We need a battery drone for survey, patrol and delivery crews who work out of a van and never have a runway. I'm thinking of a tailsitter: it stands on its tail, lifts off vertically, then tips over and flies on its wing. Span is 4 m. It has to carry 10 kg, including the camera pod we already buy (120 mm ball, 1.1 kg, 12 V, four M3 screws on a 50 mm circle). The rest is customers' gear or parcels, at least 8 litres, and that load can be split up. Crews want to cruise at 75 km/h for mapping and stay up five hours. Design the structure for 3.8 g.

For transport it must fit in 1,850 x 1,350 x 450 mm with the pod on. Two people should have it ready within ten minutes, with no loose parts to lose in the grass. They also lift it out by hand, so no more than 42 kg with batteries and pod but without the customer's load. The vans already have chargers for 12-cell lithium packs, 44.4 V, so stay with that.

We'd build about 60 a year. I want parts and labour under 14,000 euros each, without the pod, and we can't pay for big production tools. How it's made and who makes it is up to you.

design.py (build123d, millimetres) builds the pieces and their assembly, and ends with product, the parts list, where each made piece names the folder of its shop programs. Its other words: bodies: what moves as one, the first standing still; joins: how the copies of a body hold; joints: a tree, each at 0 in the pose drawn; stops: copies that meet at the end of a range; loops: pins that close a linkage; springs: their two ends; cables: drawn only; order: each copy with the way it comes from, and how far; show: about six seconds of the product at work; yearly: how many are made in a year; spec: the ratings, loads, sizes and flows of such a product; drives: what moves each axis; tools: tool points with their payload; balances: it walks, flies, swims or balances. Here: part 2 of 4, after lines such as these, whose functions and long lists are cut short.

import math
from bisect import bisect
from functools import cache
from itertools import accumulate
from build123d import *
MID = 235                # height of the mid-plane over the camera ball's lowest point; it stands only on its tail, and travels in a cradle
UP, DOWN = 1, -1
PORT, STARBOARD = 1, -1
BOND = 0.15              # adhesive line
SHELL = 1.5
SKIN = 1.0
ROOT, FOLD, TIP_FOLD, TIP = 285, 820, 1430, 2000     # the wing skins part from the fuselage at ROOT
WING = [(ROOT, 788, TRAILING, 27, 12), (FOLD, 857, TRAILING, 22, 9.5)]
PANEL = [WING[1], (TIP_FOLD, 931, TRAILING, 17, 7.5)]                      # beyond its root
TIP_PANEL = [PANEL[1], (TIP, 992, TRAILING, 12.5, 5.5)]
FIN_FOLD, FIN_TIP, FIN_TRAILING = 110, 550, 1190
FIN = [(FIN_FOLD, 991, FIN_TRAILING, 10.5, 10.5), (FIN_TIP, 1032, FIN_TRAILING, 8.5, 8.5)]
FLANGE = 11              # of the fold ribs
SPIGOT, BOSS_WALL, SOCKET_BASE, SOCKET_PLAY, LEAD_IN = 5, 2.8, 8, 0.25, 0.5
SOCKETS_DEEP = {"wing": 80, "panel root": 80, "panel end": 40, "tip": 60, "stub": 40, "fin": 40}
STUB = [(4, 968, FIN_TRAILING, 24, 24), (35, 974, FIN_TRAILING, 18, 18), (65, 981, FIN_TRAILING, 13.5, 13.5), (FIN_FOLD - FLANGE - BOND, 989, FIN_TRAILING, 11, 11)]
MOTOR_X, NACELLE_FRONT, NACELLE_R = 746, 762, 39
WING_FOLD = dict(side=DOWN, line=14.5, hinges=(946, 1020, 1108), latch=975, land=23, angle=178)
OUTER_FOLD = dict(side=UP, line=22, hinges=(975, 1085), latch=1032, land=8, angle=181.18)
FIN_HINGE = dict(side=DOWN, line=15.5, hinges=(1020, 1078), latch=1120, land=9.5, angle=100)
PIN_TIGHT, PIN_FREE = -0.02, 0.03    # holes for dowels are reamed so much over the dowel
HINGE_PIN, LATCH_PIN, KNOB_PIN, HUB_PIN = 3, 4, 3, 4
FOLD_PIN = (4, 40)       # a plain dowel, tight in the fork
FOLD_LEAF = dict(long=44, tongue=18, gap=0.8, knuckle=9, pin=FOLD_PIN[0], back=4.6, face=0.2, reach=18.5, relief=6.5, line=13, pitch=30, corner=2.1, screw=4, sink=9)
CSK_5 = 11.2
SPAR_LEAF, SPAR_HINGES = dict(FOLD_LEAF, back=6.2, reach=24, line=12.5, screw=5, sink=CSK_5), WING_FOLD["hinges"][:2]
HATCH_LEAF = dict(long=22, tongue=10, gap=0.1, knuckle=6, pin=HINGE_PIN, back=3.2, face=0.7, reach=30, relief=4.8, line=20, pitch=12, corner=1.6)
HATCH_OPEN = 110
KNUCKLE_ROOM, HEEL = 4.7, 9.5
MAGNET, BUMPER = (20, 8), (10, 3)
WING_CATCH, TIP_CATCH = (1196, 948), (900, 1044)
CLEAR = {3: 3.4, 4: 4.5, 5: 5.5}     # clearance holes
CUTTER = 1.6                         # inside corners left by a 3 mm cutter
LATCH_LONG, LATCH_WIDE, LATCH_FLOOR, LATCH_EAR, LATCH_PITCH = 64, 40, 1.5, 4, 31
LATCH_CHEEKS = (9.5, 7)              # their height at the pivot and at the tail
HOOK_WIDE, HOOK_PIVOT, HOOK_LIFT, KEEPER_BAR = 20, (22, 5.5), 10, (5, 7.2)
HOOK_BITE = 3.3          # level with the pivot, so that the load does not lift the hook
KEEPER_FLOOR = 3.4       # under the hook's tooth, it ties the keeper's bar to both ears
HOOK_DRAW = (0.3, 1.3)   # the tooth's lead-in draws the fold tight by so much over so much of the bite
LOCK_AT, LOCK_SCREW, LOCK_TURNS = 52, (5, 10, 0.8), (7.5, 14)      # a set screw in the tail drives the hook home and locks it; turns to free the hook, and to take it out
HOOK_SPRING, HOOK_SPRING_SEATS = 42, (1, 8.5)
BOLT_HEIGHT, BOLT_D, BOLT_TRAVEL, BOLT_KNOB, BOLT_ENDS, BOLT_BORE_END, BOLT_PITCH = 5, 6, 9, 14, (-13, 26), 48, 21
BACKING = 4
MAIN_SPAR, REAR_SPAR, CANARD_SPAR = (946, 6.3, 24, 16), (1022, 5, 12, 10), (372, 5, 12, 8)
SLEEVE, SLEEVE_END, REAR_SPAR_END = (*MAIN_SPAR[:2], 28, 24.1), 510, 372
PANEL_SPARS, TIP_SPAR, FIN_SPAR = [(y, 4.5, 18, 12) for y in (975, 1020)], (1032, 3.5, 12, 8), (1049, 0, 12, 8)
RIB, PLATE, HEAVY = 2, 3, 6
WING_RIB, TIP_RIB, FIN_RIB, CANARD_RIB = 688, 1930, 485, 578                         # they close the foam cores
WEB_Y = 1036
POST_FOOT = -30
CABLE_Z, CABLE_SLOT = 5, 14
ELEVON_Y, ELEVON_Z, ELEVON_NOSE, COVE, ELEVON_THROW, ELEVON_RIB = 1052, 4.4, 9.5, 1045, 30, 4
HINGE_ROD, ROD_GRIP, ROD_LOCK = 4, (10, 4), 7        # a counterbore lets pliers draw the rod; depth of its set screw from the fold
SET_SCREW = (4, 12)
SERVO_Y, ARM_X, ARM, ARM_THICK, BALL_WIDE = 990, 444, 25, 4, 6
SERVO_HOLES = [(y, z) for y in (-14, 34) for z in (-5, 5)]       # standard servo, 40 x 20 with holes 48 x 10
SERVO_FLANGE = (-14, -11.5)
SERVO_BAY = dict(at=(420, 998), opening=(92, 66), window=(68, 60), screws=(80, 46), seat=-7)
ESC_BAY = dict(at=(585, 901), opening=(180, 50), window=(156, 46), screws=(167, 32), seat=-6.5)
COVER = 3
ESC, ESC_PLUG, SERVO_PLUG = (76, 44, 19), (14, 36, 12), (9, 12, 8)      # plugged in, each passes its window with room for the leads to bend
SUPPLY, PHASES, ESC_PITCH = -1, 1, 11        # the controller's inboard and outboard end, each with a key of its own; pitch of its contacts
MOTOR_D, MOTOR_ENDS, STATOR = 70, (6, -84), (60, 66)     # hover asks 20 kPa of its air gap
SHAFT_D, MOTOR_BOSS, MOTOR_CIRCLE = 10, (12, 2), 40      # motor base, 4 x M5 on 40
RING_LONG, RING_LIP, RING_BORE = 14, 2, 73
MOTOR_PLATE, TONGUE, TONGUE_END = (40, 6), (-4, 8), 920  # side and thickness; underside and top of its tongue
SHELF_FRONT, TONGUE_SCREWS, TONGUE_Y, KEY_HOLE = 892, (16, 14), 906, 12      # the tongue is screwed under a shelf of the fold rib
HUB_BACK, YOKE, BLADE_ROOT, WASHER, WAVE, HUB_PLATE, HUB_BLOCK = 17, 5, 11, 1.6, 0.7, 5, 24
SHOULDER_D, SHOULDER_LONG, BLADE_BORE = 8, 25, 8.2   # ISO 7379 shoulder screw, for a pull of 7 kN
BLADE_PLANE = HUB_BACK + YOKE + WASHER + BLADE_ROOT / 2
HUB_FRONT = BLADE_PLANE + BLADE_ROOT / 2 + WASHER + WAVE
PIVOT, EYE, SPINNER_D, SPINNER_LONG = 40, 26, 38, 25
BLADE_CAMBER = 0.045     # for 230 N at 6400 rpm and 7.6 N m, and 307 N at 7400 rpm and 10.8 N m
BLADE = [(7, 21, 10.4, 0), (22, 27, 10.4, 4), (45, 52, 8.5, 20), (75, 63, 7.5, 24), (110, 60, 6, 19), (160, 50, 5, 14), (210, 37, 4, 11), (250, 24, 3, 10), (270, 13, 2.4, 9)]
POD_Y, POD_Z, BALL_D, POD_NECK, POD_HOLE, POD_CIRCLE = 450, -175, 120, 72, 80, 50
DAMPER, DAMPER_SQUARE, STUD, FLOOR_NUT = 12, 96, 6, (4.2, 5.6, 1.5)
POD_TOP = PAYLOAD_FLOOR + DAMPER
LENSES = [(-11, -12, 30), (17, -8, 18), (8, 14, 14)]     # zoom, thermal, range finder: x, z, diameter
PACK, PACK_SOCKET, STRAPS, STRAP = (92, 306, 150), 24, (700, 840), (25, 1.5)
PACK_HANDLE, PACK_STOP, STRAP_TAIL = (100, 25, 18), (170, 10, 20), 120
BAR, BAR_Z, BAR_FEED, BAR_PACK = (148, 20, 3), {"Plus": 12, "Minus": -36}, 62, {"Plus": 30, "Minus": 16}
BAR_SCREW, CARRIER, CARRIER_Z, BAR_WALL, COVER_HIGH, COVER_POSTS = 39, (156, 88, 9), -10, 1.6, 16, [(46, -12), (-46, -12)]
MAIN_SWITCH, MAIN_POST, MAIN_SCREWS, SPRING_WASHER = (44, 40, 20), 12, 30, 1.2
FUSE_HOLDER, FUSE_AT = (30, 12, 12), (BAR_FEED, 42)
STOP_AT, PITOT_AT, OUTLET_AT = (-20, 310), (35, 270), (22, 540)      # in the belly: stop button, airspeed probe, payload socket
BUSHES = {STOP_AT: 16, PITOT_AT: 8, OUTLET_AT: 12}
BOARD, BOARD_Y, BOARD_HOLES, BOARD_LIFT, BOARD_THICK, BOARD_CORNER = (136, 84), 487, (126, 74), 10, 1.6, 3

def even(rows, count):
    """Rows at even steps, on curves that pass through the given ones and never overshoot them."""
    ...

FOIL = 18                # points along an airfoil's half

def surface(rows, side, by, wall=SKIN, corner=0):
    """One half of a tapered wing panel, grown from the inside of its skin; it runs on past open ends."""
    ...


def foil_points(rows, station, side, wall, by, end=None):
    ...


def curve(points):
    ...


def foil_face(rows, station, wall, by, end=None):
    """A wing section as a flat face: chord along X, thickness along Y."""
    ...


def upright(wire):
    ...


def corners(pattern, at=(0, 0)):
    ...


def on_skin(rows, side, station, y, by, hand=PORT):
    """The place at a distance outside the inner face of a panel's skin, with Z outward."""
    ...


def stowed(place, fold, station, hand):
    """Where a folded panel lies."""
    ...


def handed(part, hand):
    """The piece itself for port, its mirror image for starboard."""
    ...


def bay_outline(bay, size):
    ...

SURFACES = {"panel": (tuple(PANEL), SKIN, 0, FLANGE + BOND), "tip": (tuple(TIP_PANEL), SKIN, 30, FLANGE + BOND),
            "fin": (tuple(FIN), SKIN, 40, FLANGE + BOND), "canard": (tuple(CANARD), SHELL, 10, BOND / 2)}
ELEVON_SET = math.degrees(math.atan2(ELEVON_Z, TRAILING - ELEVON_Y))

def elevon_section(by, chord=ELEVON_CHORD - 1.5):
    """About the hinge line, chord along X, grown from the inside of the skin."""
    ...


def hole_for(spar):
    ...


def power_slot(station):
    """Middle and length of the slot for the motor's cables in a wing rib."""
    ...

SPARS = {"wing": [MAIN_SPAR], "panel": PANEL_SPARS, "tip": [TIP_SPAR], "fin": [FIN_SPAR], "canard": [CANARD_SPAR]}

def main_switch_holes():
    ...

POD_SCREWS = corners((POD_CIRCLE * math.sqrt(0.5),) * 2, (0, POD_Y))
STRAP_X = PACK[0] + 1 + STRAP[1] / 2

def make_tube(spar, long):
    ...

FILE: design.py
# ---------------------------------------------------------------- folds

def landed(points, y0, y1, high):
    """Half an airfoil with a flat land from y0 to y1, run out on its tangents."""
    fore = min((k for k, p in enumerate(points) if p[0] < y0 - 2), key=lambda k: (abs(high) - abs(points[k][1])) / (y0 - points[k][0]))
    aft = min((k for k, p in enumerate(points[:FOIL + 1]) if p[0] > y1 + 2), key=lambda k: (abs(high) - abs(points[k][1])) / (points[k][0] - y1))
    parts = [points[:fore + 1], [points[fore], (y0, high)], [(y0, high), (y1, high)], [(y1, high), points[aft]], points[aft:FOIL + 1], points[FOIL:]]
    return [curve(part) for part in parts if len(part) > 1]


# Fold ribs: fold, section, the surface it closes, way into that surface, skin, spars, end of the spigot
FOLD_RIBS = {
    "wing": (WING_FOLD, WING, WING, -1, SHELL, [MAIN_SPAR], WEB_Y + 4),
    "panel root": (WING_FOLD, PANEL, PANEL, 1, SKIN, PANEL_SPARS, 1086),
    "panel end": (OUTER_FOLD, PANEL, PANEL, -1, SKIN, PANEL_SPARS, 1060),
    "tip": (OUTER_FOLD, TIP_PANEL, TIP_PANEL, 1, SKIN, [TIP_SPAR], 1060),
    "stub": (FIN_HINGE, FIN, STUB[-2:], -1, SHELL, [FIN_SPAR], 1140),
    "fin": (FIN_HINGE, FIN, FIN, 1, SKIN, [FIN_SPAR], 1140)}
SHELF_FILLET = 10.5


def boss_long(name):
    return SOCKET_BASE + SOCKETS_DEEP[name] - FLANGE - SPIGOT


def fold_station(name):
    _, section, _, way, *_ = FOLD_RIBS[name]
    return FIN_FOLD if section is FIN else section[0 if way > 0 else 1][0]


def fold_leaves(fold):
    """Place and leaf of each hinge of a fold."""
    return [(y, SPAR_LEAF if fold is WING_FOLD and y in SPAR_HINGES else FOLD_LEAF) for y in fold["hinges"]]


@cache
def make_fold_rib(name, hand=PORT):
    """Chord along X, thickness along Y, the fold's face at Z = 0."""
    fold, section, rows, way, wall, spars, end = FOLD_RIBS[name]
    station, side, leaf, deep, boss = fold_station(name), fold["side"], FOLD_LEAF, FLANGE + SPIGOT, boss_long(name)
    hinge_half, latch_half = (foil_points(section, station, s, wall, wall) for s in (side, -side))
    latch_half[0], latch_half[-1] = hinge_half[0], hinge_half[-1]
    outline = upright(Wire([*landed(hinge_half, fold["hinges"][0] - leaf["long"] / 2 - 2, fold["hinges"][-1] + leaf["long"] / 2 + 2, side * (fold["line"] - KNUCKLE_ROOM)),
                            *landed(latch_half, fold["latch"] - LATCH_WIDE / 2, fold["latch"] + LATCH_WIDE / 2, -side * fold["land"])]))
    spigot = foil_face(rows, station + way * (deep if way > 0 else FLANGE), wall, -BOND)
    room = foil_face(rows, station + way * (deep + boss), wall, -BOND)
    with BuildPart() as rib:
        extrude(outline, amount=FLANGE)
        with BuildSketch(Plane.XY.offset(FLANGE)):
            add(spigot)
            add(outline, mode=Mode.INTERSECT)
            with Locations((end + 100, 0)):
                Rectangle(200, 60, mode=Mode.SUBTRACT)
        extrude(amount=SPIGOT)
        with BuildSketch(Plane.XY.offset(deep)) as bosses:
            with Locations(*(spar[:2] for spar in spars)):
                Circle(spars[0][2] / 2 + BOSS_WALL)
            if name == "wing":       # the shelf that carries the motor
                with Locations((SHELF_FRONT, TONGUE[1])):
                    Rectangle(MAIN_SPAR[0] - SHELF_FRONT, 20, align=Align.MIN)
                fillet(bosses.vertices().sort_by_distance((MAIN_SPAR[0] - MAIN_SPAR[2] / 2, TONGUE[1], 0))[0], SHELF_FILLET)
            add(room if way > 0 else spigot, mode=Mode.INTERSECT)
        extrude(amount=boss)
        for y, seated in fold_leaves(fold):
            with BuildSketch(), Locations((y, side * fold["line"])):
                RectangleRounded(seated["long"] + 0.4, 2 * seated["reach"] + 0.4, 3.2)
            extrude(amount=seated["back"], mode=Mode.SUBTRACT)
        with Locations(*((*spar[:2], deep + boss) for spar in spars)):
            bore = (spars[0][2] + SOCKET_PLAY) / 2
            CounterSinkHole(bore, bore + LEAD_IN, SOCKETS_DEEP[name], 90)
        with BuildSketch():
            for y, seated in fold_leaves(fold):
                with Locations((y, side * (fold["line"] - seated["line"]))), GridLocations(seated["pitch"], 0, 2, 1):
                    Circle(seated["screw"] / 2)      # M4 or M5
            if name == "wing":
                add(hole_for((ELEVON_Y, ELEVON_Z, HINGE_ROD)))
        extrude(amount=deep, mode=Mode.SUBTRACT)
        with Locations(*(Plane((fold["latch"] + v * LATCH_PITCH / 2, -side * fold["land"], FLANGE / 2), z_dir=(0, -side, 0)) for v in (1, -1))):
            Hole(2, LATCH_THREAD)        # M4
        if name == "wing":
            with Locations((ELEVON_Y, ELEVON_Z)):
                Hole(ROD_GRIP[0] / 2, ROD_GRIP[1])
            with Locations(Plane((ELEVON_Y, ROD_LAND, ROD_LOCK), z_dir=(0, -1, 0))):
                Hole(SET_SCREW[0] / 2, ELEVON_Z - ROD_LAND)
            with Locations(*(Plane((y, TONGUE[1], FOLD - x), z_dir=(0, -1, 0)) for x, y in corners(TONGUE_SCREWS, (MOTOR_X, TONGUE_Y)))):
                Hole(2.5, 20)        # M5
    return rib.part if way * hand > 0 else mirror(rib.part, Plane.XY)


LATCH_THREAD, ROD_LAND = 9, KNUCKLE_ROOM - WING_FOLD["line"]


def leaf_section(leaf, heel):
    """A hinge leaf's section about its pin: X out of the face it is screwed to, Y along the plate."""
    with BuildSketch() as section:
        Circle(leaf["knuckle"] / 2)
        Polygon((-leaf["face"], 0), (-leaf["face"], leaf["reach"]), (-leaf["back"], leaf["reach"]), (-leaf["back"], 0), align=None)
        if leaf is HATCH_LEAF:       # the two humps meet when the hatch is open
            rise = math.tan(math.radians(90 - HATCH_OPEN / 2))
            Polygon((0, 0), (6 * rise, 6), (6 * rise, 7), (-leaf["face"], 13), (-2, 13), (-2, 0), align=None)
        if heel:                     # it lies on the stub's rib when the fin is stowed
            toward, along = (Vector(v).rotate(Axis.Z, -FIN_HINGE["angle"]) for v in ((0, 1), (1, 0)))
            flat = [toward * (KNUCKLE_ROOM - 0.05) + along * reach for reach in (HEEL - 2.5, HEEL)]
            Polygon((0, 0), (-3.9, -2.2), flat[1] - Vector(3, 0), *flat[::-1], toward * (leaf["knuckle"] / 2 - 0.01), align=None)
    return section.sketch


@cache
def make_leaf(size, fork):
    leaf = {"hatch": HATCH_LEAF, "spar": SPAR_LEAF}.get(size, FOLD_LEAF)
    section, half = Plane.XZ * leaf_section(leaf, size == "fin"), leaf["tongue"] / 2
    with BuildPart() as part:
        extrude(section, amount=leaf["long"] / 2, both=True)
        with BuildSketch(Plane.YZ):
            with Locations((0, leaf["reach"] - 25)):
                RectangleRounded(leaf["long"], 50, 3.2)
            with Locations(*((y, leaf["relief"] - 15) for y in ([0] if fork else [half + 15, -half - 15]))):
                RectangleRounded(2 * (half + leaf["gap"]) if fork else 30, 30, leaf["corner"], mode=Mode.SUBTRACT)
        extrude(amount=10, both=True, mode=Mode.INTERSECT)
        with Locations(Plane.YZ.offset(-leaf["face"])), Locations(*((v * leaf["pitch"] / 2, leaf["line"]) for v in (1, -1))):
            if leaf is not HATCH_LEAF:
                CounterSinkHole(CLEAR[leaf["screw"]] / 2, leaf["sink"] / 2, counter_sink_angle=90)
            else:
                Hole(CLEAR[3] / 2)
        Cylinder((leaf["pin"] + (PIN_TIGHT if fork else PIN_FREE)) / 2, leaf["long"], rotation=(90, 0, 0), mode=Mode.SUBTRACT)
    return part.part


@cache
def make_latch_base():
    """X runs from the fold line along the latch, Z up from the land."""
    with BuildPart() as base:
        with BuildSketch():
            with Locations((LATCH_LONG / 2 + 0.15, 0)):
                RectangleRounded(LATCH_LONG - 0.3, LATCH_WIDE, 2)
        extrude(amount=LATCH_CHEEKS[0])
        for x0, x1, high in ((0, FLANGE, LATCH_EAR), (38, LATCH_LONG, LATCH_CHEEKS[1])):
            with Locations(((x0 + x1) / 2, 0, high + 5)):
                Box(x1 - x0, LATCH_WIDE, 10, mode=Mode.SUBTRACT)
        with Locations((LATCH_LONG / 2, 0, LATCH_FLOOR + 5)):
            Box(LATCH_LONG, HOOK_WIDE + 0.4, 10, mode=Mode.SUBTRACT)
        with Locations((HOOK_SPRING, 0, LATCH_FLOOR)):
            Hole(3.25, LATCH_FLOOR - HOOK_SPRING_SEATS[0])
        with Locations(*((FLANGE / 2, v * LATCH_PITCH / 2, LATCH_EAR) for v in (1, -1))):
            Hole(CLEAR[4] / 2)
        with Locations((HOOK_PIVOT[0], 0, HOOK_PIVOT[1])):
            Cylinder((LATCH_PIN + PIN_TIGHT) / 2, LATCH_WIDE, rotation=(90, 0, 0), mode=Mode.SUBTRACT)
    return base.part


def hook_section():
    """Ramp and tooth in front, a heel that rests on the base, and a tail that lies flat on it when pressed."""
    (x, z), (bar, high), lift = HOOK_PIVOT, KEEPER_BAR, math.radians(HOOK_LIFT)
    under = [(x + u * math.cos(lift) + (z - LATCH_FLOOR) * math.sin(lift), z + u * math.sin(lift) - (z - LATCH_FLOOR) * math.cos(lift)) for u in (2, 40)]
    tooth = high - HOOK_BITE
    return [(-bar - 5, 10.4), (-bar - 5, high + 0.4), (-bar - 1.5, tooth), (-bar - HOOK_DRAW[0], tooth), (-bar, tooth + HOOK_DRAW[1]), (-bar, high + 0.3),
            (1.5, high + 0.3), (3.5, LATCH_FLOOR), (8, LATCH_FLOOR),
            (10, 2.2), (x, 2.2), *under, (under[1][0], 12), (30, 11.2), (-bar - 3, 11.5)]


@cache
def make_latch_hook():
    with BuildPart() as hook:
        with BuildSketch(Plane.XZ):
            Polygon(*hook_section(), align=None)
            with Locations(HOOK_PIVOT):
                Circle((LATCH_PIN + PIN_FREE) / 2, mode=Mode.SUBTRACT)
        extrude(amount=HOOK_WIDE / 2, both=True)
        with Locations((HOOK_SPRING, 0, HOOK_SPRING_SEATS[1] / 2)):
            Cylinder(3.5, HOOK_SPRING_SEATS[1], mode=Mode.SUBTRACT)
        with Locations((LOCK_AT, 0, 13)):
            Hole(LOCK_SCREW[0] / 2)
    return hook.part


@cache
def make_latch_keeper():
    """The play of its screw holes sets it against the hook."""
    bar, high = KEEPER_BAR
    notch = HOOK_WIDE + 2 * CUTTER
    with BuildPart() as keeper:
        with BuildSketch():
            with Locations((-FLANGE / 2 - 0.15, 0)):
                RectangleRounded(FLANGE - 0.3, LATCH_WIDE, 2)
        extrude(amount=LATCH_EAR)
        with Locations((-bar / 2 - 0.15, 0, high / 2)):
            Box(bar - 0.3, HOOK_WIDE, high)
        with BuildSketch(Plane.XY.offset(KEEPER_FLOOR)):
            with Locations((-bar - 10, 0)):
                RectangleRounded(20, notch, CUTTER)
        extrude(amount=high, mode=Mode.SUBTRACT)
        with Locations(*((-FLANGE / 2, v * LATCH_PITCH / 2, LATCH_EAR) for v in (1, -1))):
            Hole(CLEAR[4] / 2)
    return keeper.part


@cache
def make_spring(outer, wire, long):
    return make_tube((0, 0, outer, outer - 2 * wire), long)


def stow_face(hand):
    """Where the stowed panel comes up against the block under the wing, with Z upward."""
    return stowed(Location(), WING_FOLD, FOLD, hand) * on_skin(PANEL, DOWN, *WING_CATCH, SKIN + 0.2, hand)


@cache
def make_stow_block(hand):
    """Fairs the elevon's linkage, stops the stowed panel and holds its magnet"""
    if hand == STARBOARD:
        return handed(make_stow_block(PORT), hand)
    seat, r = Plane(stow_face(PORT)), MAGNET[0] / 2 + 2.5
    face = Plane(seat.origin, x_dir=Vector(0, 1, 0).cross(seat.z_dir), z_dir=seat.z_dir)
    with BuildPart() as block:
        for high, nose in ((0, 22), (28, 48)):
            with BuildSketch(face.offset(high)):
                with BuildLine():
                    side = (r * math.sqrt(1 - (r / nose) ** 2), -r * r / nose)
                    ThreePointArc(side, (0, r), (-side[0], side[1]))
                    Polyline(side, (0, -nose), (-side[0], side[1]))
                make_face()
        loft(ruled=True)
        add(surface(tuple(WING), DOWN, SHELL + BOND, SHELL), mode=Mode.SUBTRACT)
        with Locations(face):
            Hole((MAGNET[0] + 2 * BOND) / 2, MAGNET[1] + BOND)
    return block.part


# ---------------------------------------------------------------- hatch bolts: X runs from the seam onto the hatch

BOLT_EAR, BOLT_BLOCKS = 2.5, {False: (2, 52), True: (-26, -5)}       # ends of the housing and of the keeper
BOLT_BORES, DRILL_POINT = {False: BOLT_D + 0.15, True: BOLT_D + 0.4}, 0.3


@cache
def make_bolt_block(keeper):
    x0, x1 = BOLT_BLOCKS[keeper]
    with BuildPart() as block:
        with BuildSketch():
            with Locations(((x0 + x1) / 2, 0)):
                RectangleRounded(x1 - x0, BOLT_PITCH + 7, 3)
        extrude(amount=BOLT_EAR)
        with Locations(((x0 + x1) / 2, 0, BOLT_HEIGHT)):
            Box(x1 - x0, 13, 2 * BOLT_HEIGHT)
        with Locations(*((math.copysign(HATCH_LEAF["line"], x1), v * BOLT_PITCH / 2, BOLT_EAR) for v in (1, -1))):
            Hole(CLEAR[3] / 2)
        with BuildSketch(Plane.XY.offset(BOLT_HEIGHT)):
            bore, end = BOLT_BORES[keeper], x1 if keeper else BOLT_BORE_END
            Polygon((x0, 0), (end + DRILL_POINT * bore, 0), (end, bore / 2), (x0, bore / 2), align=None)
        revolve(axis=Axis((0, 0, BOLT_HEIGHT), (1, 0, 0)), mode=Mode.SUBTRACT)
        if not keeper:
            with BuildSketch(Plane.XY.offset(BOLT_HEIGHT + 1.5)):
                with Locations((BOLT_KNOB + BOLT_TRAVEL / 2, 0)):
                    SlotOverall(BOLT_TRAVEL + 3, 3.2)
            extrude(amount=BOLT_HEIGHT, mode=Mode.SUBTRACT)
    return block.part


@cache
def make_hatch_bolt():
    """Along Z."""
    with BuildPart() as bolt:
        with Locations((0, 0, sum(BOLT_ENDS) / 2)):
            Cylinder(BOLT_D / 2, BOLT_ENDS[1] - BOLT_ENDS[0])
        chamfer(bolt.edges().filter_by(GeomType.CIRCLE).sort_by(Axis.Z)[0], 1)
        with Locations((0, 0, BOLT_KNOB)):
            Cylinder((KNOB_PIN + PIN_TIGHT) / 2, BOLT_D, rotation=(0, 90, 0), mode=Mode.SUBTRACT)
    return bolt.part


@cache
def make_backing_plate(pitch):
    with BuildPart() as plate:
        with BuildSketch():
            RectangleRounded(pitch + 10, 12, 2)
            with GridLocations(pitch, 0, 2, 1):
                Circle(1.5, mode=Mode.SUBTRACT)      # M3
        extrude(amount=BACKING)
    return plate.part


# ---------------------------------------------------------------- elevon drive and wing bays

@cache
def make_bay_frame(name, hand):
    if hand == STARBOARD:
        return handed(make_bay_frame(name, PORT), hand)
    bay = SERVO_BAY if name == "servo" else ESC_BAY
    outside, opening, window = (bay_outline(bay, size) for size in ((bay["opening"][0] + 14, bay["opening"][1] + (9 if name == "servo" else 14)), bay["opening"], bay["window"]))
    with BuildPart() as frame:
        extrude(Pos(0, 0, bay["seat"] + (5 if name == "servo" else 6.5)) * outside, amount=-15)
        add(surface(tuple(WING), DOWN, -BOND, SHELL), mode=Mode.INTERSECT)
        extrude(Pos(0, 0, bay["seat"]) * opening, amount=-15, mode=Mode.SUBTRACT)
        extrude(window, amount=15, both=True, mode=Mode.SUBTRACT)
        with Locations(*corners(bay["screws"], bay["at"])):
            Cylinder(2, 40, mode=Mode.SUBTRACT)      # for M3 inserts
    return frame.part

@cache
def make_servo_cover(hand):
    """The servo is screwed to its two lugs, and comes out with it."""
    if hand == STARBOARD:
        return handed(make_servo_cover(PORT), hand)
    bay, lug = SERVO_BAY, 9
    plate = bay_outline(bay, [v - 1 for v in bay["opening"]])
    with BuildPart() as cover:
        extrude(Pos(0, 0, bay["seat"]) * plate, amount=-COVER)
        with Locations(*((ARM_X + SERVO_FLANGE[0] - lug / 2, SERVO_Y + y, bay["seat"]) for y in (-14, 34))):
            Box(lug, 7.4, 20.5, align=(Align.CENTER, Align.CENTER, Align.MIN))
        with Locations(Plane.YZ.offset(ARM_X + SERVO_FLANGE[0])), Locations(*((SERVO_Y + y, ELEVON_Z + z) for y, z in SERVO_HOLES)):
            Hole(1.2, lug)
        with BuildSketch(Plane.XY.offset(bay["seat"])):
            with Locations((ARM_X, SERVO_Y)):
                RectangleRounded(ARM_THICK + 2, 28, 2)
            with Locations(*corners(bay["screws"], bay["at"])):
                Circle(CLEAR[3] / 2)
        extrude(amount=-COVER, mode=Mode.SUBTRACT)
    return cover.part


@cache
def make_horn():
    """About the elevon's hinge line: chord along X, span along Z."""
    elevon = Rot(0, 0, -ELEVON_SET) * elevon_section(SKIN + 0.1)
    with BuildPart() as horn:
        with BuildSketch():
            Polygon((9, 0), (9, -11.5), (45, -10.5), (45, 0), align=None)
        extrude(amount=11, both=True)
        with BuildSketch():
            Polygon((9, -10), (2, -ARM + 4), (0, -ARM - 5), (2, -ARM - 4.6), (42, -10), align=None)
            with Locations((0, -ARM)):
                Circle(5)
                Circle(1.55, mode=Mode.SUBTRACT)
        extrude(amount=ARM_THICK / 2, both=True)
        extrude(elevon, amount=20, both=True, mode=Mode.SUBTRACT)
    return horn.part


# ---------------------------------------------------------------- propellers: Z forward from the nacelle's mouth

@cache
def make_motor_ring():
    """The lip of the cooling inlet; bonded into the nacelle's mouth, it ties the two skins together."""
    with BuildPart() as ring:
        Cylinder(NACELLE_R, RING_LIP, align=(Align.CENTER, Align.CENTER, Align.MIN))
        Cylinder(NACELLE_R - SHELL - BOND, RING_LONG, align=(Align.CENTER, Align.CENTER, Align.MAX))
        Cylinder(RING_BORE / 2, 3 * RING_LONG, mode=Mode.SUBTRACT)
    return ring.part


MOTOR_SCREWS = corners((MOTOR_CIRCLE * math.sqrt(0.5),) * 2)
PLATE_SCREWS = [(NACELLE_FRONT - y, x) for x, y in corners(TONGUE_SCREWS, (0, TONGUE_Y))]      # Z and Y
PLATE_WINDOW = (-112, 22)


@cache
def make_motor_plate():
    """The firewall behind the motor, X upward; its tongue takes thrust and torque to the fold rib and so to the spar"""
    (side, thick), face, end = MOTOR_PLATE, MOTOR_ENDS[1], NACELLE_FRONT - TONGUE_END
    with BuildPart() as plate:
        with BuildSketch(Plane.XZ):
            Polygon((side / 2, face), (-side / 2, face), (-side / 2, face - thick), (TONGUE[0], face - thick), (TONGUE[0], end), (TONGUE[1], end),
                    (TONGUE[1], face - thick), (side / 2, face - thick), align=None)
        extrude(amount=side / 2, both=True)
        with Locations((0, 0, face)):
            Hole(MOTOR_BOSS[0] / 2, MOTOR_BOSS[1] + 1)
            with Locations(*MOTOR_SCREWS):
                Hole(CLEAR[5] / 2, thick)
        with Locations(*(Plane((TONGUE[0], y, z), z_dir=(-1, 0, 0)) for z, y in PLATE_SCREWS)):
            CounterSinkHole(CLEAR[5] / 2, CSK_5 / 2, TONGUE[1] - TONGUE[0], 90)
        with Locations(Plane((TONGUE[0], 0, PLATE_WINDOW[0]), z_dir=(-1, 0, 0))):
            Hole(PLATE_WINDOW[1] / 2, TONGUE[1] - TONGUE[0])
    return plate.part


def hub_outline():
    big, small = SPINNER_D / 2, EYE / 2 - 1
    s = (big - small) / PIVOT
    c = math.sqrt(1 - s * s)
    with BuildSketch() as outline:
        with BuildLine():
            for u in (1, -1):
                ThreePointArc((u * (PIVOT + small * s), small * c), (u * (PIVOT + small), 0), (u * (PIVOT + small * s), -small * c))
                ThreePointArc((big * s, u * big * c), (0, u * big), (-big * s, u * big * c))
                for v in (1, -1):
                    Line((u * big * s, v * big * c), (u * (PIVOT + small * s), v * small * c))
        make_face()
        with GridLocations(2 * PIVOT, 0, 2, 1):
            Circle(SHOULDER_D / 2, mode=Mode.SUBTRACT)
    return outline.sketch


@cache
def make_hub():
    """Its block stops the blades past square; a cross pin takes the torque."""
    outline = hub_outline()
    with BuildPart() as hub:
        extrude(Pos(0, 0, HUB_BACK) * outline, amount=YOKE)
        with BuildSketch(Plane.XY.offset(HUB_BACK + YOKE)):
            RectangleRounded(2 * PIVOT - EYE - 1, HUB_BLOCK, 3)
        extrude(amount=HUB_FRONT - HUB_BACK - YOKE)
        Cylinder(SHAFT_D / 2, 100, mode=Mode.SUBTRACT)
        with Locations((0, 0, BLADE_PLANE)):
            Cylinder((HUB_PIN + PIN_TIGHT) / 2, HUB_BLOCK, rotation=(90, 0, 0), mode=Mode.SUBTRACT)
    return hub.part


@cache
def make_hub_plate():
    outline = hub_outline()
    with BuildPart() as plate:
        extrude(Pos(0, 0, HUB_FRONT) * outline, amount=HUB_PLATE)
        Cylinder(SHAFT_D / 2, 100, mode=Mode.SUBTRACT)
    return plate.part


SPINNER_THREAD, SPINNER_NOSE, SPINNER_RIM = 15, 6, 5
SPINNER_ARC = (13.5, 15)         # a point on its flank: radius, height
SPINNER_LOCK = 3.5               # height of the set screw that keeps it from unscrewing in either sense


@cache
def make_spinner():
    with BuildPart() as spinner:
        with BuildSketch(Plane.XZ):
            with BuildLine():
                flank = ThreePointArc((SPINNER_D / 2, SPINNER_RIM), SPINNER_ARC, (SPINNER_NOSE / 2, SPINNER_LONG))
                Polyline(flank @ 1, (0, SPINNER_LONG), (0, SPINNER_THREAD), (4, SPINNER_THREAD), (4, 0), (SPINNER_D / 2, 0), flank @ 0)     # M8
            make_face()
        revolve(axis=Axis.Z)
        with BuildSketch(Plane.YZ), Locations((0, SPINNER_LOCK)):
            Circle(SET_SCREW[0] / 2)
        extrude(amount=SPINNER_D, mode=Mode.SUBTRACT)
    return spinner.part


def blade_sections(hand):
    """For each station: the points of face and back, from leading to trailing edge."""
    spots = [(1 - math.cos(math.pi * k / 10)) / 2 for k in range(11)]
    out = []
    for x, chord, thick, pitch in even(BLADE, 16):
        slope, foil = math.tan(math.radians(pitch)), min(pitch / 9, 1)
        bulges = [4 * s ** (1 - foil / 4) * (1 - s ** (1 - foil / 4)) for s in spots]
        mean = [Vector(x, hand * chord * (0.5 - s), chord * (slope * (0.5 - s) + foil * BLADE_CAMBER * 4 * s * (1 - s))) for s in spots]
        out.append([[p + Vector(0, 0, way * thick / 2 * bulge ** 0.6) for p, bulge in zip(mean, bulges)] for way in (1, -1)])
    return out


@cache
def make_blade(hand):
    """Along X from its pivot. Carbon epoxy, its fibres looped round a steel bush: at 7400 rpm the eye has 130 MPa, a quarter of what it bears."""
    sections = [Face(Wire([curve(half) for half in section])) for section in blade_sections(hand)]
    with BuildPart() as blade:
        with BuildSketch():
            Circle(EYE / 2)
        extrude(amount=BLADE_ROOT / 2, both=True, taper=2)
        loft(sections)
        Cylinder(BLADE_BORE / 2, BLADE_ROOT, mode=Mode.SUBTRACT)
    return blade.part


# ---------------------------------------------------------------- made electrics

@cache
def make_bus_bar(pole):
    with BuildPart() as bar:
        with BuildSketch():
            RectangleRounded(*BAR[:2], 3)
            with Locations(*((hand * x, 0) for x in (BAR_FEED, BAR_PACK[pole]) for hand in (1, -1))):
                Circle(CLEAR[5] / 2, mode=Mode.SUBTRACT)
            if pole == "Minus":
                with GridLocations(2 * BAR_SCREW, 0, 2, 1):
                    Circle(CLEAR[3] / 2, mode=Mode.SUBTRACT)
        extrude(amount=BAR[2])
    return bar.part


# Where a lug is bolted to a bar: x, z, and the way its barrel points
LUGS = [*((hand * BAR_PACK[pole], z, 90) for pole, z in BAR_Z.items() for hand in (PORT, STARBOARD)), *((hand * BAR_FEED, BAR_Z["Minus"], 90 - 90 * hand) for hand in (PORT, STARBOARD))]
BRIDGE, NUT_POCKET, PILOT = 44, (8.3, 7), 2.4


@cache
def make_bar_carrier():
    """Blind pockets keep the nuts from turning and out of the pack bay; a bridge covers the plus bar where the minus leads cross it."""
    high = CARRIER[2]
    with BuildPart() as carrier:
        with BuildSketch(), Locations((0, CARRIER_Z)):
            RectangleRounded(*CARRIER[:2], 4)
        extrude(amount=high)
        with Locations((0, BAR_Z["Plus"], high)):
            Box(BRIDGE, BAR[1] + 6, BAR[2] + 1.8, align=(Align.CENTER, Align.CENTER, Align.MIN))
            Box(BRIDGE, BAR[1] + 0.6, BAR[2] + 0.3, align=(Align.CENTER, Align.CENTER, Align.MIN), mode=Mode.SUBTRACT)
        with BuildSketch(Plane.XY.offset(high)), Locations(*COVER_POSTS):
            Circle(4)
        extrude(amount=COVER_HIGH)
        with BuildSketch(Plane.XY.offset(high)), Locations(*(lug[:2] for lug in LUGS)):
            RegularPolygon(NUT_POCKET[0] / 2, 6, major_radius=False)
        extrude(amount=-NUT_POCKET[1], mode=Mode.SUBTRACT)
        with BuildSketch(Plane.XY.offset(high)), Locations((0, COVER_POSTS[0][1])):
            RectangleRounded(70, 18, 3)
        extrude(amount=2 - high, mode=Mode.SUBTRACT)
        with Locations(*((*p, high + COVER_HIGH) for p in COVER_POSTS), *((v * BAR_SCREW, BAR_Z["Minus"], high) for v in (1, -1))):
            Hole(PILOT / 2, high + 0.5)
        with BuildSketch():
            add(main_switch_holes())
        extrude(amount=high, mode=Mode.SUBTRACT)
    return carrier.part


@cache
def make_bar_cover():
    """It stands on the carrier at Z = 0, and leaves only the insulated leads outside."""
    top = CARRIER_Z + CARRIER[1] / 2
    with BuildPart() as cover:
        for inset, high, mode in ((0, COVER_HIGH + BAR_WALL, Mode.ADD), (BAR_WALL, COVER_HIGH, Mode.SUBTRACT)):
            with BuildSketch(), Locations((0, CARRIER_Z)):
                RectangleRounded(CARRIER[0] - 2 * inset, CARRIER[1] - 2 * inset, 4 - inset)
            extrude(amount=high, mode=mode)
        with BuildSketch():      # notches for the leads
            with Locations(*((hand * sum(BAR_PACK.values()) / 2, top) for hand in (1, -1))):
                Rectangle(26, 8)
            with Locations(*((hand * CARRIER[0] / 2, BAR_Z["Minus"]) for hand in (1, -1))):
                Rectangle(8, 12)
            with Locations((FUSE_AT[0], top)):
                Rectangle(4, 8)
        extrude(amount=COVER_HIGH - 1, mode=Mode.SUBTRACT)
        with Locations(*((*p, COVER_HIGH + BAR_WALL) for p in COVER_POSTS)):
            Hole(CLEAR[3] / 2, BAR_WALL)
        with Locations(*((x, z, COVER_HIGH + BAR_WALL) for x, z in (*SENSORS_AT, (-BAR_PACK["Minus"], BAR_Z["Minus"])))):
            Hole(2, BAR_WALL)
    return cover.part


SENSORS_AT = [(hand * (BAR_FEED + BAR_PACK["Plus"]) / 2, BAR_Z["Plus"]) for hand in (PORT, STARBOARD)]


@cache
def make_power_board():
    with BuildPart() as board:
        with BuildSketch():
            RectangleRounded(*BOARD, BOARD_CORNER)
            with Locations(*corners(BOARD_HOLES)):
                Circle(1.6, mode=Mode.SUBTRACT)
        extrude(amount=BOARD_THICK)
    return board.part


# ---------------------------------------------------------------- bought units

def turned(*outline):
    """A round piece from its half section, (radius, z)."""
    with BuildPart() as part:
        with BuildSketch(Plane.XZ):
            Polygon(*outline, align=None)
        revolve(axis=Axis.Z)
    return part.part


def ring(bore, outside, z0, z1):
    return turned((bore / 2, z0), (outside / 2, z0), (outside / 2, z1), (bore / 2, z1))


BEARINGS = (-6, -81)     # two 6900, 10 x 22 x 6
MOTOR_BASE, BELL_END, BELL_FACE, MOTOR_WINDOWS = 9, -72, 5, (20.5, 17)


@cache
def make_motor_stator():
    back, (d, long), boss = MOTOR_ENDS[1], STATOR, MOTOR_BOSS[0] / 2 - 0.02
    core = turned((11, 0), (13, 0), (13, -3), (d / 2, -3), (d / 2, -3 - long), (13, -3 - long), (13, back + MOTOR_BASE), (d / 2, back + MOTOR_BASE), (d / 2, back),
                  (boss, back), (boss, back - MOTOR_BOSS[1]), (0, back - MOTOR_BOSS[1]), (0, back + 1), (10, back + 1), (10, BEARINGS[1]), (11, BEARINGS[1]),
                  (11, BEARINGS[1] + 6), (10, BEARINGS[1] + 6), (10, BEARINGS[0]), (11, BEARINGS[0]))
    with BuildPart() as stator:
        add(core)
        with Locations((0, 0, back + MOTOR_BASE)):
            with Locations(*MOTOR_SCREWS):
                Hole(2.5, MOTOR_BASE)
            with PolarLocations(d / 2, 4):       # air and leads leave between the base's four arms
                Hole(13, MOTOR_BASE)
        with Locations((0, 0, -3 - long / 2)), PolarLocations(d / 2 - 6, 18):    # air passes between the wound teeth
            Box(14, 2.6, long, mode=Mode.SUBTRACT)
    return stator.part


SHAFT_END = HUB_FRONT + HUB_PLATE + 12


@cache
def make_motor_rotor():
    r, step = SHAFT_D / 2, HUB_FRONT + HUB_PLATE - 1
    front, gap = MOTOR_ENDS[0], STATOR[0] / 2 + 0.5
    bell = turned((0, SHAFT_END), (4, SHAFT_END), (4, step), (r - 0.01, step), (r - 0.01, HUB_BACK), (9, HUB_BACK), (9, front), (MOTOR_D / 2 - 1.5, front),
                  (MOTOR_D / 2, front - 1.5), (MOTOR_D / 2, BELL_END), (gap, BELL_END), (gap, front - BELL_FACE), (6.5, front - BELL_FACE), (6.5, 0), (r, 0),
                  (r, BEARINGS[1]), (6.5, BEARINGS[1]), (6.5, BEARINGS[1] - 1.2), (0, BEARINGS[1] - 1.2))
    with BuildPart() as rotor:
        add(bell)
        with Locations((0, 0, front)), PolarLocations(MOTOR_WINDOWS[0], 6):      # its spokes are the cooling fan
            Hole(MOTOR_WINDOWS[1] / 2, BELL_FACE)
        with Locations((0, 0, BLADE_PLANE)):
            Cylinder(HUB_PIN / 2, SHAFT_D, rotation=(90, 0, 0), mode=Mode.SUBTRACT)
    return rotor.part


@cache
def make_bearing_ring(inner):
    return ring(10, 15.9, 0, 6) if inner else ring(16, 22, 0, 6)


def plug_shank(size, grip, key=1):
    """What goes into the socket; a cut corner, on the side that key gives, lets it into no other."""
    x, y = size[2] / 2 - 1.5 + grip, size[1] / 2 - 1.5 + grip
    outline = [(x, y), (-x, y), (-x, -y), (x - 2, -y), (x, 2 - y)]
    return Solid.extrude(Face(Wire.make_polygon([(u, key * v) for u, v in outline[::key]])), (0, 0, -6))


@cache
def make_plug(size, key=1):
    shank = plug_shank(size, 0.02, key)
    with BuildPart() as plug:
        with BuildSketch():
            RectangleRounded(size[2], size[1], 1.5)
        extrude(amount=size[0])
        add(shank)
    return plug.part


def controller_socket(way):
    return Plane((way * ESC[0] / 2, 0, CABLE_Z - ESC_BAY["seat"]), x_dir=(0, 0, 1), z_dir=(way, 0, 0)).location


@cache
def make_controller():
    """Its finned base closes the bay and lies in the propeller's wash."""
    bay = ESC_BAY
    with BuildPart() as esc:
        with BuildSketch():
            RectangleRounded(*ESC[:2], 3)
        extrude(amount=ESC[2])
        for end in (PHASES, SUPPLY):
            with Locations(controller_socket(end)):
                add(plug_shank(ESC_PLUG, 0, end), mode=Mode.SUBTRACT)
        with BuildSketch():
            RectangleRounded(bay["opening"][0] - 1, bay["opening"][1] - 1, 4)
            with Locations(*corners(bay["screws"])):
                Circle(CLEAR[3] / 2, mode=Mode.SUBTRACT)
        extrude(amount=-COVER)
        with Locations((0, 0, -COVER - 3)), GridLocations(8, 0, 19, 1):
            Box(2, 44, 6)
    return esc.part


SERVO_SOCKET = Pos(0, 0, -42) * Rot(180, 0, 0)


@cache
def make_servo_case():
    """Output along Z, with the arm's middle at Z = 0; the case lies toward +Y."""
    with BuildPart() as case:
        with Locations((0, 10, -23)):
            Box(20, 40, 38)
        with Locations((0, 10, sum(SERVO_FLANGE) / 2)):
            Box(19, 54, SERVO_FLANGE[1] - SERVO_FLANGE[0])
        with Locations(*((z, y, -13) for y, z in SERVO_HOLES)):
            Cylinder(1.7, 6, mode=Mode.SUBTRACT)
        with Locations((0, 0, -4)):
            Hole(3.05, 10)
        with Locations(SERVO_SOCKET):
            add(plug_shank(SERVO_PLUG, 0), mode=Mode.SUBTRACT)
    return case.part


@cache
def make_servo_arm():
    """Output shaft with its 25-tooth clamp arm, which points along X."""
    with BuildPart() as arm:
        with BuildSketch():
            Circle(6.5)
            with Locations((ARM / 2, 0)):
                SlotCenterToCenter(ARM, 8)
            with Locations((ARM, 0)):
                Circle(1.55, mode=Mode.SUBTRACT)
        extrude(amount=ARM_THICK / 2, both=True)
        Cylinder(3, 13.9, align=(Align.CENTER, Align.CENTER, Align.MAX))
    return arm.part


@cache
def make_link_ball():
    with BuildPart() as ball:
        Sphere(3.5)
        Cylinder(2.3, BALL_WIDE)
        Box(8, 8, BALL_WIDE, mode=Mode.INTERSECT)
        Cylinder(1.53, BALL_WIDE, mode=Mode.SUBTRACT)
    return ball.part


LINK_REACH = 18


@cache
def make_link_head():
    with BuildPart() as head:
        Cylinder(5, 4)
        with BuildSketch(Plane.YZ.offset(4.2)):
            Circle(2.6)
        extrude(amount=LINK_REACH - 4.2)
        Sphere(3.54, mode=Mode.SUBTRACT)
        with Locations(Plane.YZ.offset(LINK_REACH)):
            Hole(1.5, 11)
    return head.part


POD_NECK_END = -104


@cache
def make_pod_base():
    with BuildPart() as base:
        add(turned((0, POD_TOP), (POD_NECK / 2, POD_TOP), (POD_NECK / 2, POD_NECK_END), (15.05, POD_NECK_END), (15.05, POD_NECK_END + 30), (0, POD_NECK_END + 30)))
        with Locations(*((x, y - POD_Y, POD_TOP) for x, y in POD_SCREWS)):
            Hole(1.5, 8)
    return base.part


@cache
def make_pod_yoke():
    r, top = BALL_D / 2, POD_NECK_END - 0.5 - POD_Z
    with BuildPart() as yoke:
        with BuildSketch(Plane.XZ):
            with BuildLine():
                lower = CenterArc((0, 0), r, -90, 90)
                shoulder = TangentArc((r, 25), (POD_NECK / 2 + 4, top), tangent=(0, 1))
                Line(lower @ 1, shoulder @ 0)
                Polyline(shoulder @ 1, (15, top), (15, top + 30.4), (0, top + 30.4), lower @ 0)
            make_face()
        revolve(axis=Axis.Z)
        Cylinder(r + 1, 74, rotation=(0, 90, 0), mode=Mode.SUBTRACT)
        Cylinder(10.05, 98, rotation=(0, 90, 0), mode=Mode.SUBTRACT)
    return yoke.part


LENS_FACE = 52


@cache
def make_pod_ball():
    with BuildPart() as ball:
        Sphere(BALL_D / 2, rotation=(0, 90, 0))
        Box(73, BALL_D, BALL_D, mode=Mode.INTERSECT)
        Cylinder(10, 97.8, rotation=(0, 90, 0))
        with BuildSketch(Plane.XZ.offset(LENS_FACE - 6)):
            for x, z, d in LENSES:
                with Locations((x, z)):
                    Circle(d / 2)
        extrude(amount=20, mode=Mode.SUBTRACT)
    return ball.part


@cache
def make_lens(k):
    x, z, d = LENSES[k]
    with BuildPart() as lens:
        with BuildSketch(Plane.XZ.offset(LENS_FACE - 6)):
            with Locations((x, z)):
                Circle(d / 2)
        extrude(amount=20)
        Sphere(BALL_D / 2 - 0.5, mode=Mode.INTERSECT)
    return lens.part


@cache
def make_damper():
    with BuildPart() as damper:
        add(turned((0, -STUD), (1.5, -STUD), (1.5, 0), (6, 0), (6, 2), (5, DAMPER / 2), (6, DAMPER - 2), (6, DAMPER), (1.5, DAMPER), (1.5, DAMPER - 6), (0, DAMPER - 6)))
    return damper.part


@cache
def make_spacer(long, stud=0):
    with BuildPart() as spacer:
        with BuildSketch():
            RegularPolygon(2.75, 6, major_radius=False)
        extrude(amount=long)
        with Locations((0, 0, long)):
            Hole(1.5, 10)
        if stud:
            Cylinder(1.5, stud, align=(Align.CENTER, Align.CENTER, Align.MAX))
    return spacer.part


@cache
def make_floor_nut():
    shank, body, high = FLOOR_NUT
    return turned((1.5, -high), (shank / 2, -high), (shank / 2, 0), (body / 2, 0), (body / 2, high), (1.5, high))


@cache
def make_grommet(long, wide, thick):
    """A strip that lines the edge of a slot."""
    with BuildPart() as grommet:
        for grow, high, mode in ((3, thick + 2, Mode.ADD), (3, thick, Mode.SUBTRACT), (0, thick, Mode.ADD), (-1.6, thick + 2, Mode.SUBTRACT)):
            with BuildSketch():
                SlotOverall(long + grow, wide + grow)
            extrude(amount=high / 2, both=True, mode=mode)
    return grommet.part


@cache
def make_disc(top, bottom, z0, z1):
    return turned((0, z0), (bottom / 2, z0), (top / 2, z1), (0, z1))


@cache
def make_pack():
    with BuildPart() as pack:
        with BuildSketch():
            RectangleRounded(*PACK[:2], 8)
        extrude(amount=PACK[2])
        with Locations((0, PACK_SOCKET - PACK[1] / 2, PACK[2])):
            Box(24, 12, 20, mode=Mode.SUBTRACT)
        with BuildSketch(Plane.YZ), Locations((0, PACK[2])):     # webbing handle
            RectangleRounded(PACK_HANDLE[0], 2 * PACK_HANDLE[2], 12)
            RectangleRounded(PACK_HANDLE[0] - 4, 2 * PACK_HANDLE[2] - 4, 10, mode=Mode.SUBTRACT)
        extrude(amount=PACK_HANDLE[1] / 2, both=True)
    return pack.part


@cache
def make_pack_plug():
    with BuildPart() as plug:
        with Locations((0, -4, 7)):
            Box(28, 32, 14)
        fillet(plug.edges().filter_by(Axis.Y), 3)
        Box(24.04, 12.04, 19)
    return plug.part


CLIP_BEAD, CLIP_ARM = [(0, 0), (0, -16), (0.6, -16), (0.6, -2)], [(0, 8), (0, 0), (0.6, 0), (0.6, -16), (0, -16), (0.6, -20), (2.6, -20), (2.6, 8)]


@cache
def make_strap(tail):
    """The tail goes under the floor before that is bonded, and its two ends stand beside the packs; the strap clips into them."""
    wide, high = 2 * STRAP_X - STRAP[1], PACK[2] + PLATE
    with BuildPart() as strap:
        with BuildSketch(Plane.XZ):
            RectangleRounded(wide + 2 * STRAP[1], high + 2 * STRAP[1], STRAP[1])
            Rectangle(wide, high, mode=Mode.SUBTRACT)
        extrude(amount=STRAP[0] / 2, both=True)
        with Locations((0, 0, high / 2 + 3.5)):      # cam buckle
            Box(36, STRAP[0] + 6, 7)
        parting = STRAP_TAIL - high / 2
        split(bisect_by=Plane.XY.offset(parting), keep=Keep.BOTTOM if tail else Keep.TOP)
        with BuildSketch(Plane.XZ):      # the two halves of a clip
            with Locations((wide / 2 + STRAP[1], parting)):
                Polygon(*(CLIP_BEAD if tail else CLIP_ARM), align=None)
            mirror(about=Plane.YZ)
        extrude(amount=STRAP[0] / 2, both=True)
    return strap.part


LUG_REACH, LUG_AXIS, LUG_PALM = 26, 6, 2


@cache
def make_lug():
    with BuildPart() as lug:
        with BuildSketch():
            with Locations((4, 0)):
                SlotOverall(20, 12)
            Circle(2.65, mode=Mode.SUBTRACT)
        extrude(amount=LUG_PALM)
        with BuildSketch(Plane.YZ.offset(10)):
            with Locations((0, LUG_AXIS)):
                Circle(5.5)
        extrude(amount=LUG_REACH - 10)
    return lug.part


@cache
def make_box_unit(size, holes=None):
    """A cased unit with tapped holes in its bottom."""
    with BuildPart() as unit:
        with BuildSketch():
            RectangleRounded(*size[:2], min(size[:2]) / 6)
        extrude(amount=size[2])
        chamfer(unit.edges().group_by(Axis.Z)[-1], 1)
        if holes:
            with Locations(*set(corners(holes))):
                Cylinder(1.5, 14, mode=Mode.SUBTRACT)
    return unit.part


@cache
def make_main_switch():
    """Its copper post reaches through bulkhead and carrier to the plus bar."""
    post = PLATE + CARRIER[2]
    with BuildPart() as switch:
        with BuildSketch():
            RectangleRounded(*MAIN_SWITCH[:2], 4)
        extrude(amount=-MAIN_SWITCH[2])
        Cylinder(MAIN_POST / 2, post, align=(Align.CENTER, Align.CENTER, Align.MIN))
        with Locations((0, 0, post)):
            Hole(2.5, 11)
        with GridLocations(0, MAIN_SCREWS, 1, 2):
            Hole(1.5, 7)
    return switch.part


BUSH_LONG, PANEL_NUTS = 8, {16: 19, 12: 15, 8: 11}


@cache
def make_switch():
    """Pushed, it latches open; turned, it closes and its lamp lights."""
    r = BUSHES[STOP_AT] / 2
    return turned((0, -26), (r - 1, -26), (r - 1, -BUSH_LONG), (r, -BUSH_LONG), (r, 0), (10, 0), (10, 4), (7, 4), (7, 8), (14, 8), (14, 12), (11, 15), (0, 16))


@cache
def make_payload_socket():
    r = BUSHES[OUTLET_AT] / 2
    return turned((0, -10), (r - 1, -10), (r - 1, -BUSH_LONG), (r, -BUSH_LONG), (r, 0), (8.5, 0), (8.5, 3), (7, 3), (7, 10), (0, 10))


PITOT_MAST, PITOT_LONG = 30, 70


@cache
def make_pitot():
    """Its tube points along Y, and its pressure sensor is in the stem."""
    r = BUSHES[PITOT_AT] / 2
    stem = turned((0, -22), (r - 0.6, -22), (r - 0.6, -BUSH_LONG), (r, -BUSH_LONG), (r, 0), (8, 0), (8, 2), (r, 5), (r, PITOT_MAST + 4), (0, PITOT_MAST + 4))
    with BuildPart() as probe:
        add(stem)
        with BuildSketch(Plane.XZ), Locations((0, PITOT_MAST)):
            Circle(2.5)
            Circle(1, mode=Mode.SUBTRACT)
        extrude(amount=-PITOT_LONG)
    return probe.part


@cache
def make_nut(d, flats, high):
    with BuildPart() as nut:
        with BuildSketch():
            RegularPolygon(flats / 2, 6, major_radius=False)
            Circle(d / 2, mode=Mode.SUBTRACT)
        extrude(amount=high)
    return nut.part


HEADS = {"ISO7380": {3: (5.7, 1.65), 4: (7.6, 2.2), 5: (9.5, 2.75)}, "ISO4762": {5: (8.5, 5)},
         "ISO10642": {4: (8.96, 2.48), 5: (CSK_5, 3.1)}, "TAPPING": {2.9: (5.5, 2.4)}}
NUTS = {3: (5.5, 2.4, 4), 6: (10, 5.2, 7)}


@cache
def make_screw(kind, d, long):
    head, high = HEADS[kind][d]
    top = 0 if kind == "ISO10642" else high
    crest = {"ISO10642": [(d / 2, -high), (head / 2, 0)], "ISO4762": [(d / 2, 0), (head / 2, 0), (head / 2, high - 0.4), (head / 2 - 0.4, high)]}.get(
        kind, [(d / 2, 0), (head / 2, 0), (head / 2, 0.15 * high), (0.41 * head, 0.6 * high), (0.24 * head, high)])
    blank = turned((0, -long), (0.4 * d, -long), (d / 2, 0.1 * d - long), *crest, (0, top))
    with BuildPart() as screw:
        add(blank)
        with BuildSketch(Plane.XY.offset(top)):
            RegularPolygon({2.9: 2, 3: 2, 4: 2.5, 5: 4 if kind == "ISO4762" else 3}[d] / 2, 6, major_radius=False)
        extrude(amount=-0.6 * high, mode=Mode.SUBTRACT)
    return screw.part


@cache
def make_shoulder_screw():
    r = SHOULDER_D / 2 - 0.015
    blank = turned((0, -SHOULDER_LONG - 11), (3, -SHOULDER_LONG - 11), (3, -SHOULDER_LONG), (r, -SHOULDER_LONG), (r, 0), (6.5, 0), (6.5, 5), (6, 5.5), (0, 5.5))
    with BuildPart() as screw:
        add(blank)
        with BuildSketch(Plane.XY.offset(5.5)):
            RegularPolygon(2, 6, major_radius=False)
        extrude(amount=-3.3, mode=Mode.SUBTRACT)
    return screw.part


@cache
def make_lock_nut(d):
    flats, body, high = NUTS[d]
    with BuildPart() as nut:
        with BuildSketch():
            RegularPolygon(flats / 2, 6, major_radius=False)
        extrude(amount=body)
        Cylinder(0.46 * flats, high, align=(Align.CENTER, Align.CENTER, Align.MIN))
        Cylinder(d / 2, 3 * high, mode=Mode.SUBTRACT)
    return nut.part


@cache
def make_ring(bore, outside, z0, z1):
    return ring(bore, outside, z0, z1)


@cache
def make_set_screw(d, long):
    blank = turned((0, -long), (0.38 * d, -long), (d / 2, 0.12 * d - long), (d / 2, 0), (0, 0))
    with BuildPart() as screw:
        add(blank)
        with BuildSketch():
            RegularPolygon(d / 4, 6, major_radius=False)
        extrude(amount=-d, mode=Mode.SUBTRACT)
    return screw.part


@cache
def make_dowel(d, long):
    return turned((0, 0), (0.4 * d, 0), (d / 2, 0.1 * d), (d / 2, long - 0.1 * d), (0.4 * d, long), (0, long))


# ---------------------------------------------------------------- where each copy stands, and in which order it goes in

AIRCRAFT = Pos(0, 0, MID)
SIDES = {PORT: "port", STARBOARD: "starboard"}
FACES = {UP: "upper", DOWN: "lower"}
X, Y, Z = Vector(1, 0, 0), Vector(0, 1, 0), Vector(0, 0, 1)
PLACES, BODIES = {}, {"frame": []}
JOINS, JOINTS, STOPS, LOOPS, SPRINGS, DRIVES, CABLES = [], [], [], [], [], [], []


def copy(name, place, body="frame"):
    PLACES.setdefault(name, []).append(place)
    label = f"{name}-{len(PLACES[name])}"
    BODIES.setdefault(body, []).append(label)
    return label


def point(place, *local):
    return [round(v, 3) for v in (place * Pos(*local)).position] if local else point(place, 0, 0, 0)


def way(place, local):
    return [round(v, 5) for v in (place * Pos(local)).position - place.position]


def seat(origin, z_dir, x_dir=None):
    return Plane(origin, x_dir=x_dir, z_dir=z_dir).location


def put(copies, direction=None, travel=40):
    step = {"put": [copies] if isinstance(copies, str) else list(copies)}
    return step if direction is None else {**step, "from": list(direction), "travel": travel}


def fit_group(name, steps, direction, travel):
    return [{"group": name, "steps": steps}, put("@" + name, direction, travel)]


def drive_in(name, places, body="frame", travel=22):
    """Screws or nuts that all come along their own axes from one side."""
    return put([copy(name, place, body) for place in places], way(places[0], Z), travel)


def join(kind, piece, *others):
    JOINS.extend([piece, other, kind] for other in others)


def hinge(name, on, moves, place, axis, span=None, **more):
    JOINTS.append({"name": name, "type": "hinge", "on": on, "moves": moves, "at": point(place), "axis": way(place, axis), **({"range": span} if span else {}), **more})


def across(place, x):
    """For a rib: its outline's X runs aft and its Y up."""
    return place * Plane.YZ.offset(x).location


def tube_place(place, spar, x0):
    return across(place, x0) * Pos(*spar[:2])


def fit_wing_rib(name, station, hand, travel):
    """A rib gets its grommet, then slides onto the spars."""
    place = across(AIRCRAFT, hand * station)
    rib = copy(name, place)
    grommet = copy("Root grommet" if station == ROOT else "Rib grommet", place * Pos(power_slot(station)[0], CABLE_Z))
    return rib, fit_group(f"{rib.lower()} with grommet", [put(rib), put(grommet, X, 12)], hand * X, travel)


UNLOCKED = 360 * LOCK_TURNS[0]

def fit_fold(name, fold, station, hand, inner, outer, rest=None, **holding):
    """Hinges and latch of a fold between two (body, place, rib); rest names the two copies that meet when it is stowed.
    Returns the steps for the outer part, for the inner part, and those that join them."""
    latch_on_outer = fold is FIN_HINGE
    side, line = fold["side"], Vector(hand * station, 0, fold["side"] * fold["line"])
    on_outer, on_inner, joining = [], [], []
    for k, (y, leaf) in enumerate(fold_leaves(fold)):
        kind, screw = ("Spar", "Countersunk screw M5x14") if leaf is SPAR_LEAF else ("Fold", "Countersunk screw M4x10")
        fixed, moving = inner[1] * seat(line + Y * y, -side * Z, hand * X), outer[1] * seat(line + Y * y, -side * Z, -hand * X)
        fork, tongue = copy(f"{kind} hinge fork", fixed, inner[0]), copy("Fin hinge tongue" if fold is FIN_HINGE else f"{kind} hinge tongue", moving, outer[0])
        washers = [copy("Friction washer", fixed * seat(v * Y * leaf["tongue"] / 2, v * Y), inner[0]) for v in (1, -1)]
        dowel = copy("Fold hinge pin", fixed * seat(-Y * FOLD_PIN[1] / 2, Y), inner[0])
        join("press", dowel, fork)
        steps = [put(fork), put(tongue, way(moving, Z), 30), put(washers, [round(v, 5) for v in -(Vector(way(fixed, Z)) + Vector(way(moving, Z))).normalized()] if fold["angle"] < 150 else way(fixed, X), 20),
                 put(dowel, way(fixed, Y), 50)]
        holes = [Plane.YZ.offset(-leaf["face"]).location * Pos(v * leaf["pitch"] / 2, leaf["line"]) for v in (1, -1)]
        on_outer += [*fit_group(f"{name} hinge {k + 1}", steps, way(moving, X), 30), drive_in(screw, [moving * h for h in holes], outer[0])]
        joining.append(drive_in(screw, [fixed * h for h in holes], inner[0]))
    holder, caught = (outer, inner) if latch_on_outer else (inner, outer)
    land = seat((hand * station, fold["latch"], -side * fold["land"]), -side * Z, (hand if latch_on_outer else -hand) * X)
    here, there, lever = holder[1] * land, caught[1] * land, f"{name} hook"
    pivot = here * Pos(HOOK_PIVOT[0], 0, HOOK_PIVOT[1])
    base, hook = copy("Latch base", here, holder[0]), copy("Latch hook", here, lever)
    spring, pin = copy("Latch spring", here * Pos(HOOK_SPRING, 0, HOOK_SPRING_SEATS[0]), holder[0]), copy("Latch pin", pivot * seat(-Y * LATCH_WIDE / 2, Y), holder[0])
    join("press", pin, base)
    lock_top = here * Pos(LOCK_AT, 0, LATCH_FLOOR + LOCK_SCREW[1])
    lock, unlocked = copy("Latch lock screw", lock_top, f"{name} lock"), {f"{name} lock": UNLOCKED}
    latch = [*fit_group(f"{name} latch", [put(base), put(spring, way(here, Z), 20), put(hook, way(here, Z), 20), put(pin, way(here, Y), 45), put(lock, way(here, Z), 15)], way(here, Z), 30),
             drive_in("Button screw M4x10", [here * Pos(FLANGE / 2, v * LATCH_PITCH / 2, LATCH_EAR) for v in (1, -1)], holder[0])]
    keeper = [put(copy("Latch keeper", there, caught[0]), way(there, Z), 20),
              drive_in("Button screw M4x10", [there * Pos(-FLANGE / 2, v * LATCH_PITCH / 2, LATCH_EAR) for v in (1, -1)], caught[0])]
    on_outer += latch if latch_on_outer else keeper
    on_inner += keeper if latch_on_outer else latch
    hinge(name, inner[0], outer[0], inner[1] * Pos(line + Y * fold["hinges"][0]), side * hand * Y, [0, fold["angle"]],
          after={**unlocked, f"{name} latch": HOOK_LIFT, **({name.replace("tip", "wing"): 90} if "tip" in name else {})}, **holding)
    hinge(f"{name} latch", holder[0], lever, pivot, Y, [0, HOOK_LIFT], after=unlocked)
    JOINTS.append({"name": f"{name} lock", "type": "screw", "on": lever, "moves": f"{name} lock", "at": point(lock_top), "axis": way(here, Z),
                   "pitch": LOCK_SCREW[2], "range": [0, 360 * LOCK_TURNS[1]], "comes_out": True})
    STOPS.append({"joint": f"{name} lock", "at": 0, "between": [lock, base]})
    STOPS.extend([{"joint": name, "at": fold["angle"], "between": [outer[2], inner[2]]}, {"joint": name, "at": 0, "between": rest or [tongue, inner[2]]},
                  *({"joint": f"{name} latch", "at": at, "between": [hook, base]} for at in (0, HOOK_LIFT))])
    SPRINGS.append({"copy": spring, "from": [holder[0], point(here, HOOK_SPRING, 0, HOOK_SPRING_SEATS[0])], "to": [lever, point(here, HOOK_SPRING, 0, HOOK_SPRING_SEATS[1])]})
    return on_outer, on_inner, joining


SOCKET_FLOOR = SOCKET_BASE + 0.5     # from a fold to the end of its spar
SPAR_LONG = {"main": 2 * (FOLD - SOCKET_FLOOR), "sleeve": 2 * SLEEVE_END, "rear": 2 * REAR_SPAR_END, "canard": 2 * (CANARD_RIB + 4), "panel": TIP_FOLD - FOLD - 2 * SOCKET_FLOOR,
             "tip": TIP_RIB + 4.5 - TIP_FOLD - SOCKET_FLOOR, "fin": FIN_RIB + 4.5 - FIN_FOLD - SOCKET_FLOOR, "post": FIN_FOLD - SOCKET_FLOOR - POST_FOOT, "rod": FOLD - 1 - ROOT + HEAVY / 2}


def build_panel(name, ribs, ends, place, hand, body, catches=()):
    """Spars, ribs, fold ribs, core and two skins, bonded; catches are (side, station, y) of magnets inside the skins.
    Returns the steps, the fold ribs, the skins and the magnets."""
    title, suffix = name.capitalize(), "" if name == "fin" else " " + SIDES[hand]
    start = SURFACES[name][0][0][0] + SOCKET_FLOOR
    tubes = [copy(f"{title} spar", tube_place(place, spar, start if hand == PORT else -start - SPAR_LONG[name]), body) for spar in SPARS[name]]
    inner = [copy(f"{title} rib 1", across(place, hand * x), body) for x in ribs]
    closing_ribs = [copy(f"{end.capitalize()} fold rib{suffix}", across(place, hand * fold_station(end)), body) for end in ends]
    core, skins = copy(f"{title} core{suffix}", place, body), [copy(f"{title} skin {FACES[side]}{suffix}", place, body) for side in (DOWN, UP)]
    for piece in (*tubes, *skins):
        join("glue", piece, *inner, *closing_ribs, core)
    join("glue", *skins)
    steps = [put(closing_ribs[0]), put(tubes, way(place, hand * X), 100), *(put(rib, way(place, hand * X), 60) for rib in inner + closing_ribs[1:]), put(core, way(place, Z), 60)]
    magnets = {side: copy("Stow magnet", place * on_skin(SURFACES[name][0], side, *spot, -0.22, hand) * Pos(0, 0, -MAGNET[1]), body) for side, *spot in catches}
    for skin, side in zip(skins, (DOWN, UP)):
        if side in magnets:
            join("glue", skin, magnets[side])
            steps += fit_group(f"{skin.lower()} with magnet", [put(skin), put(magnets[side], way(place, -side * Z), 30)], way(place, side * Z), 60)
        else:
            steps.append(put(skin, way(place, side * Z), 60))
    return steps, closing_ribs, skins, magnets
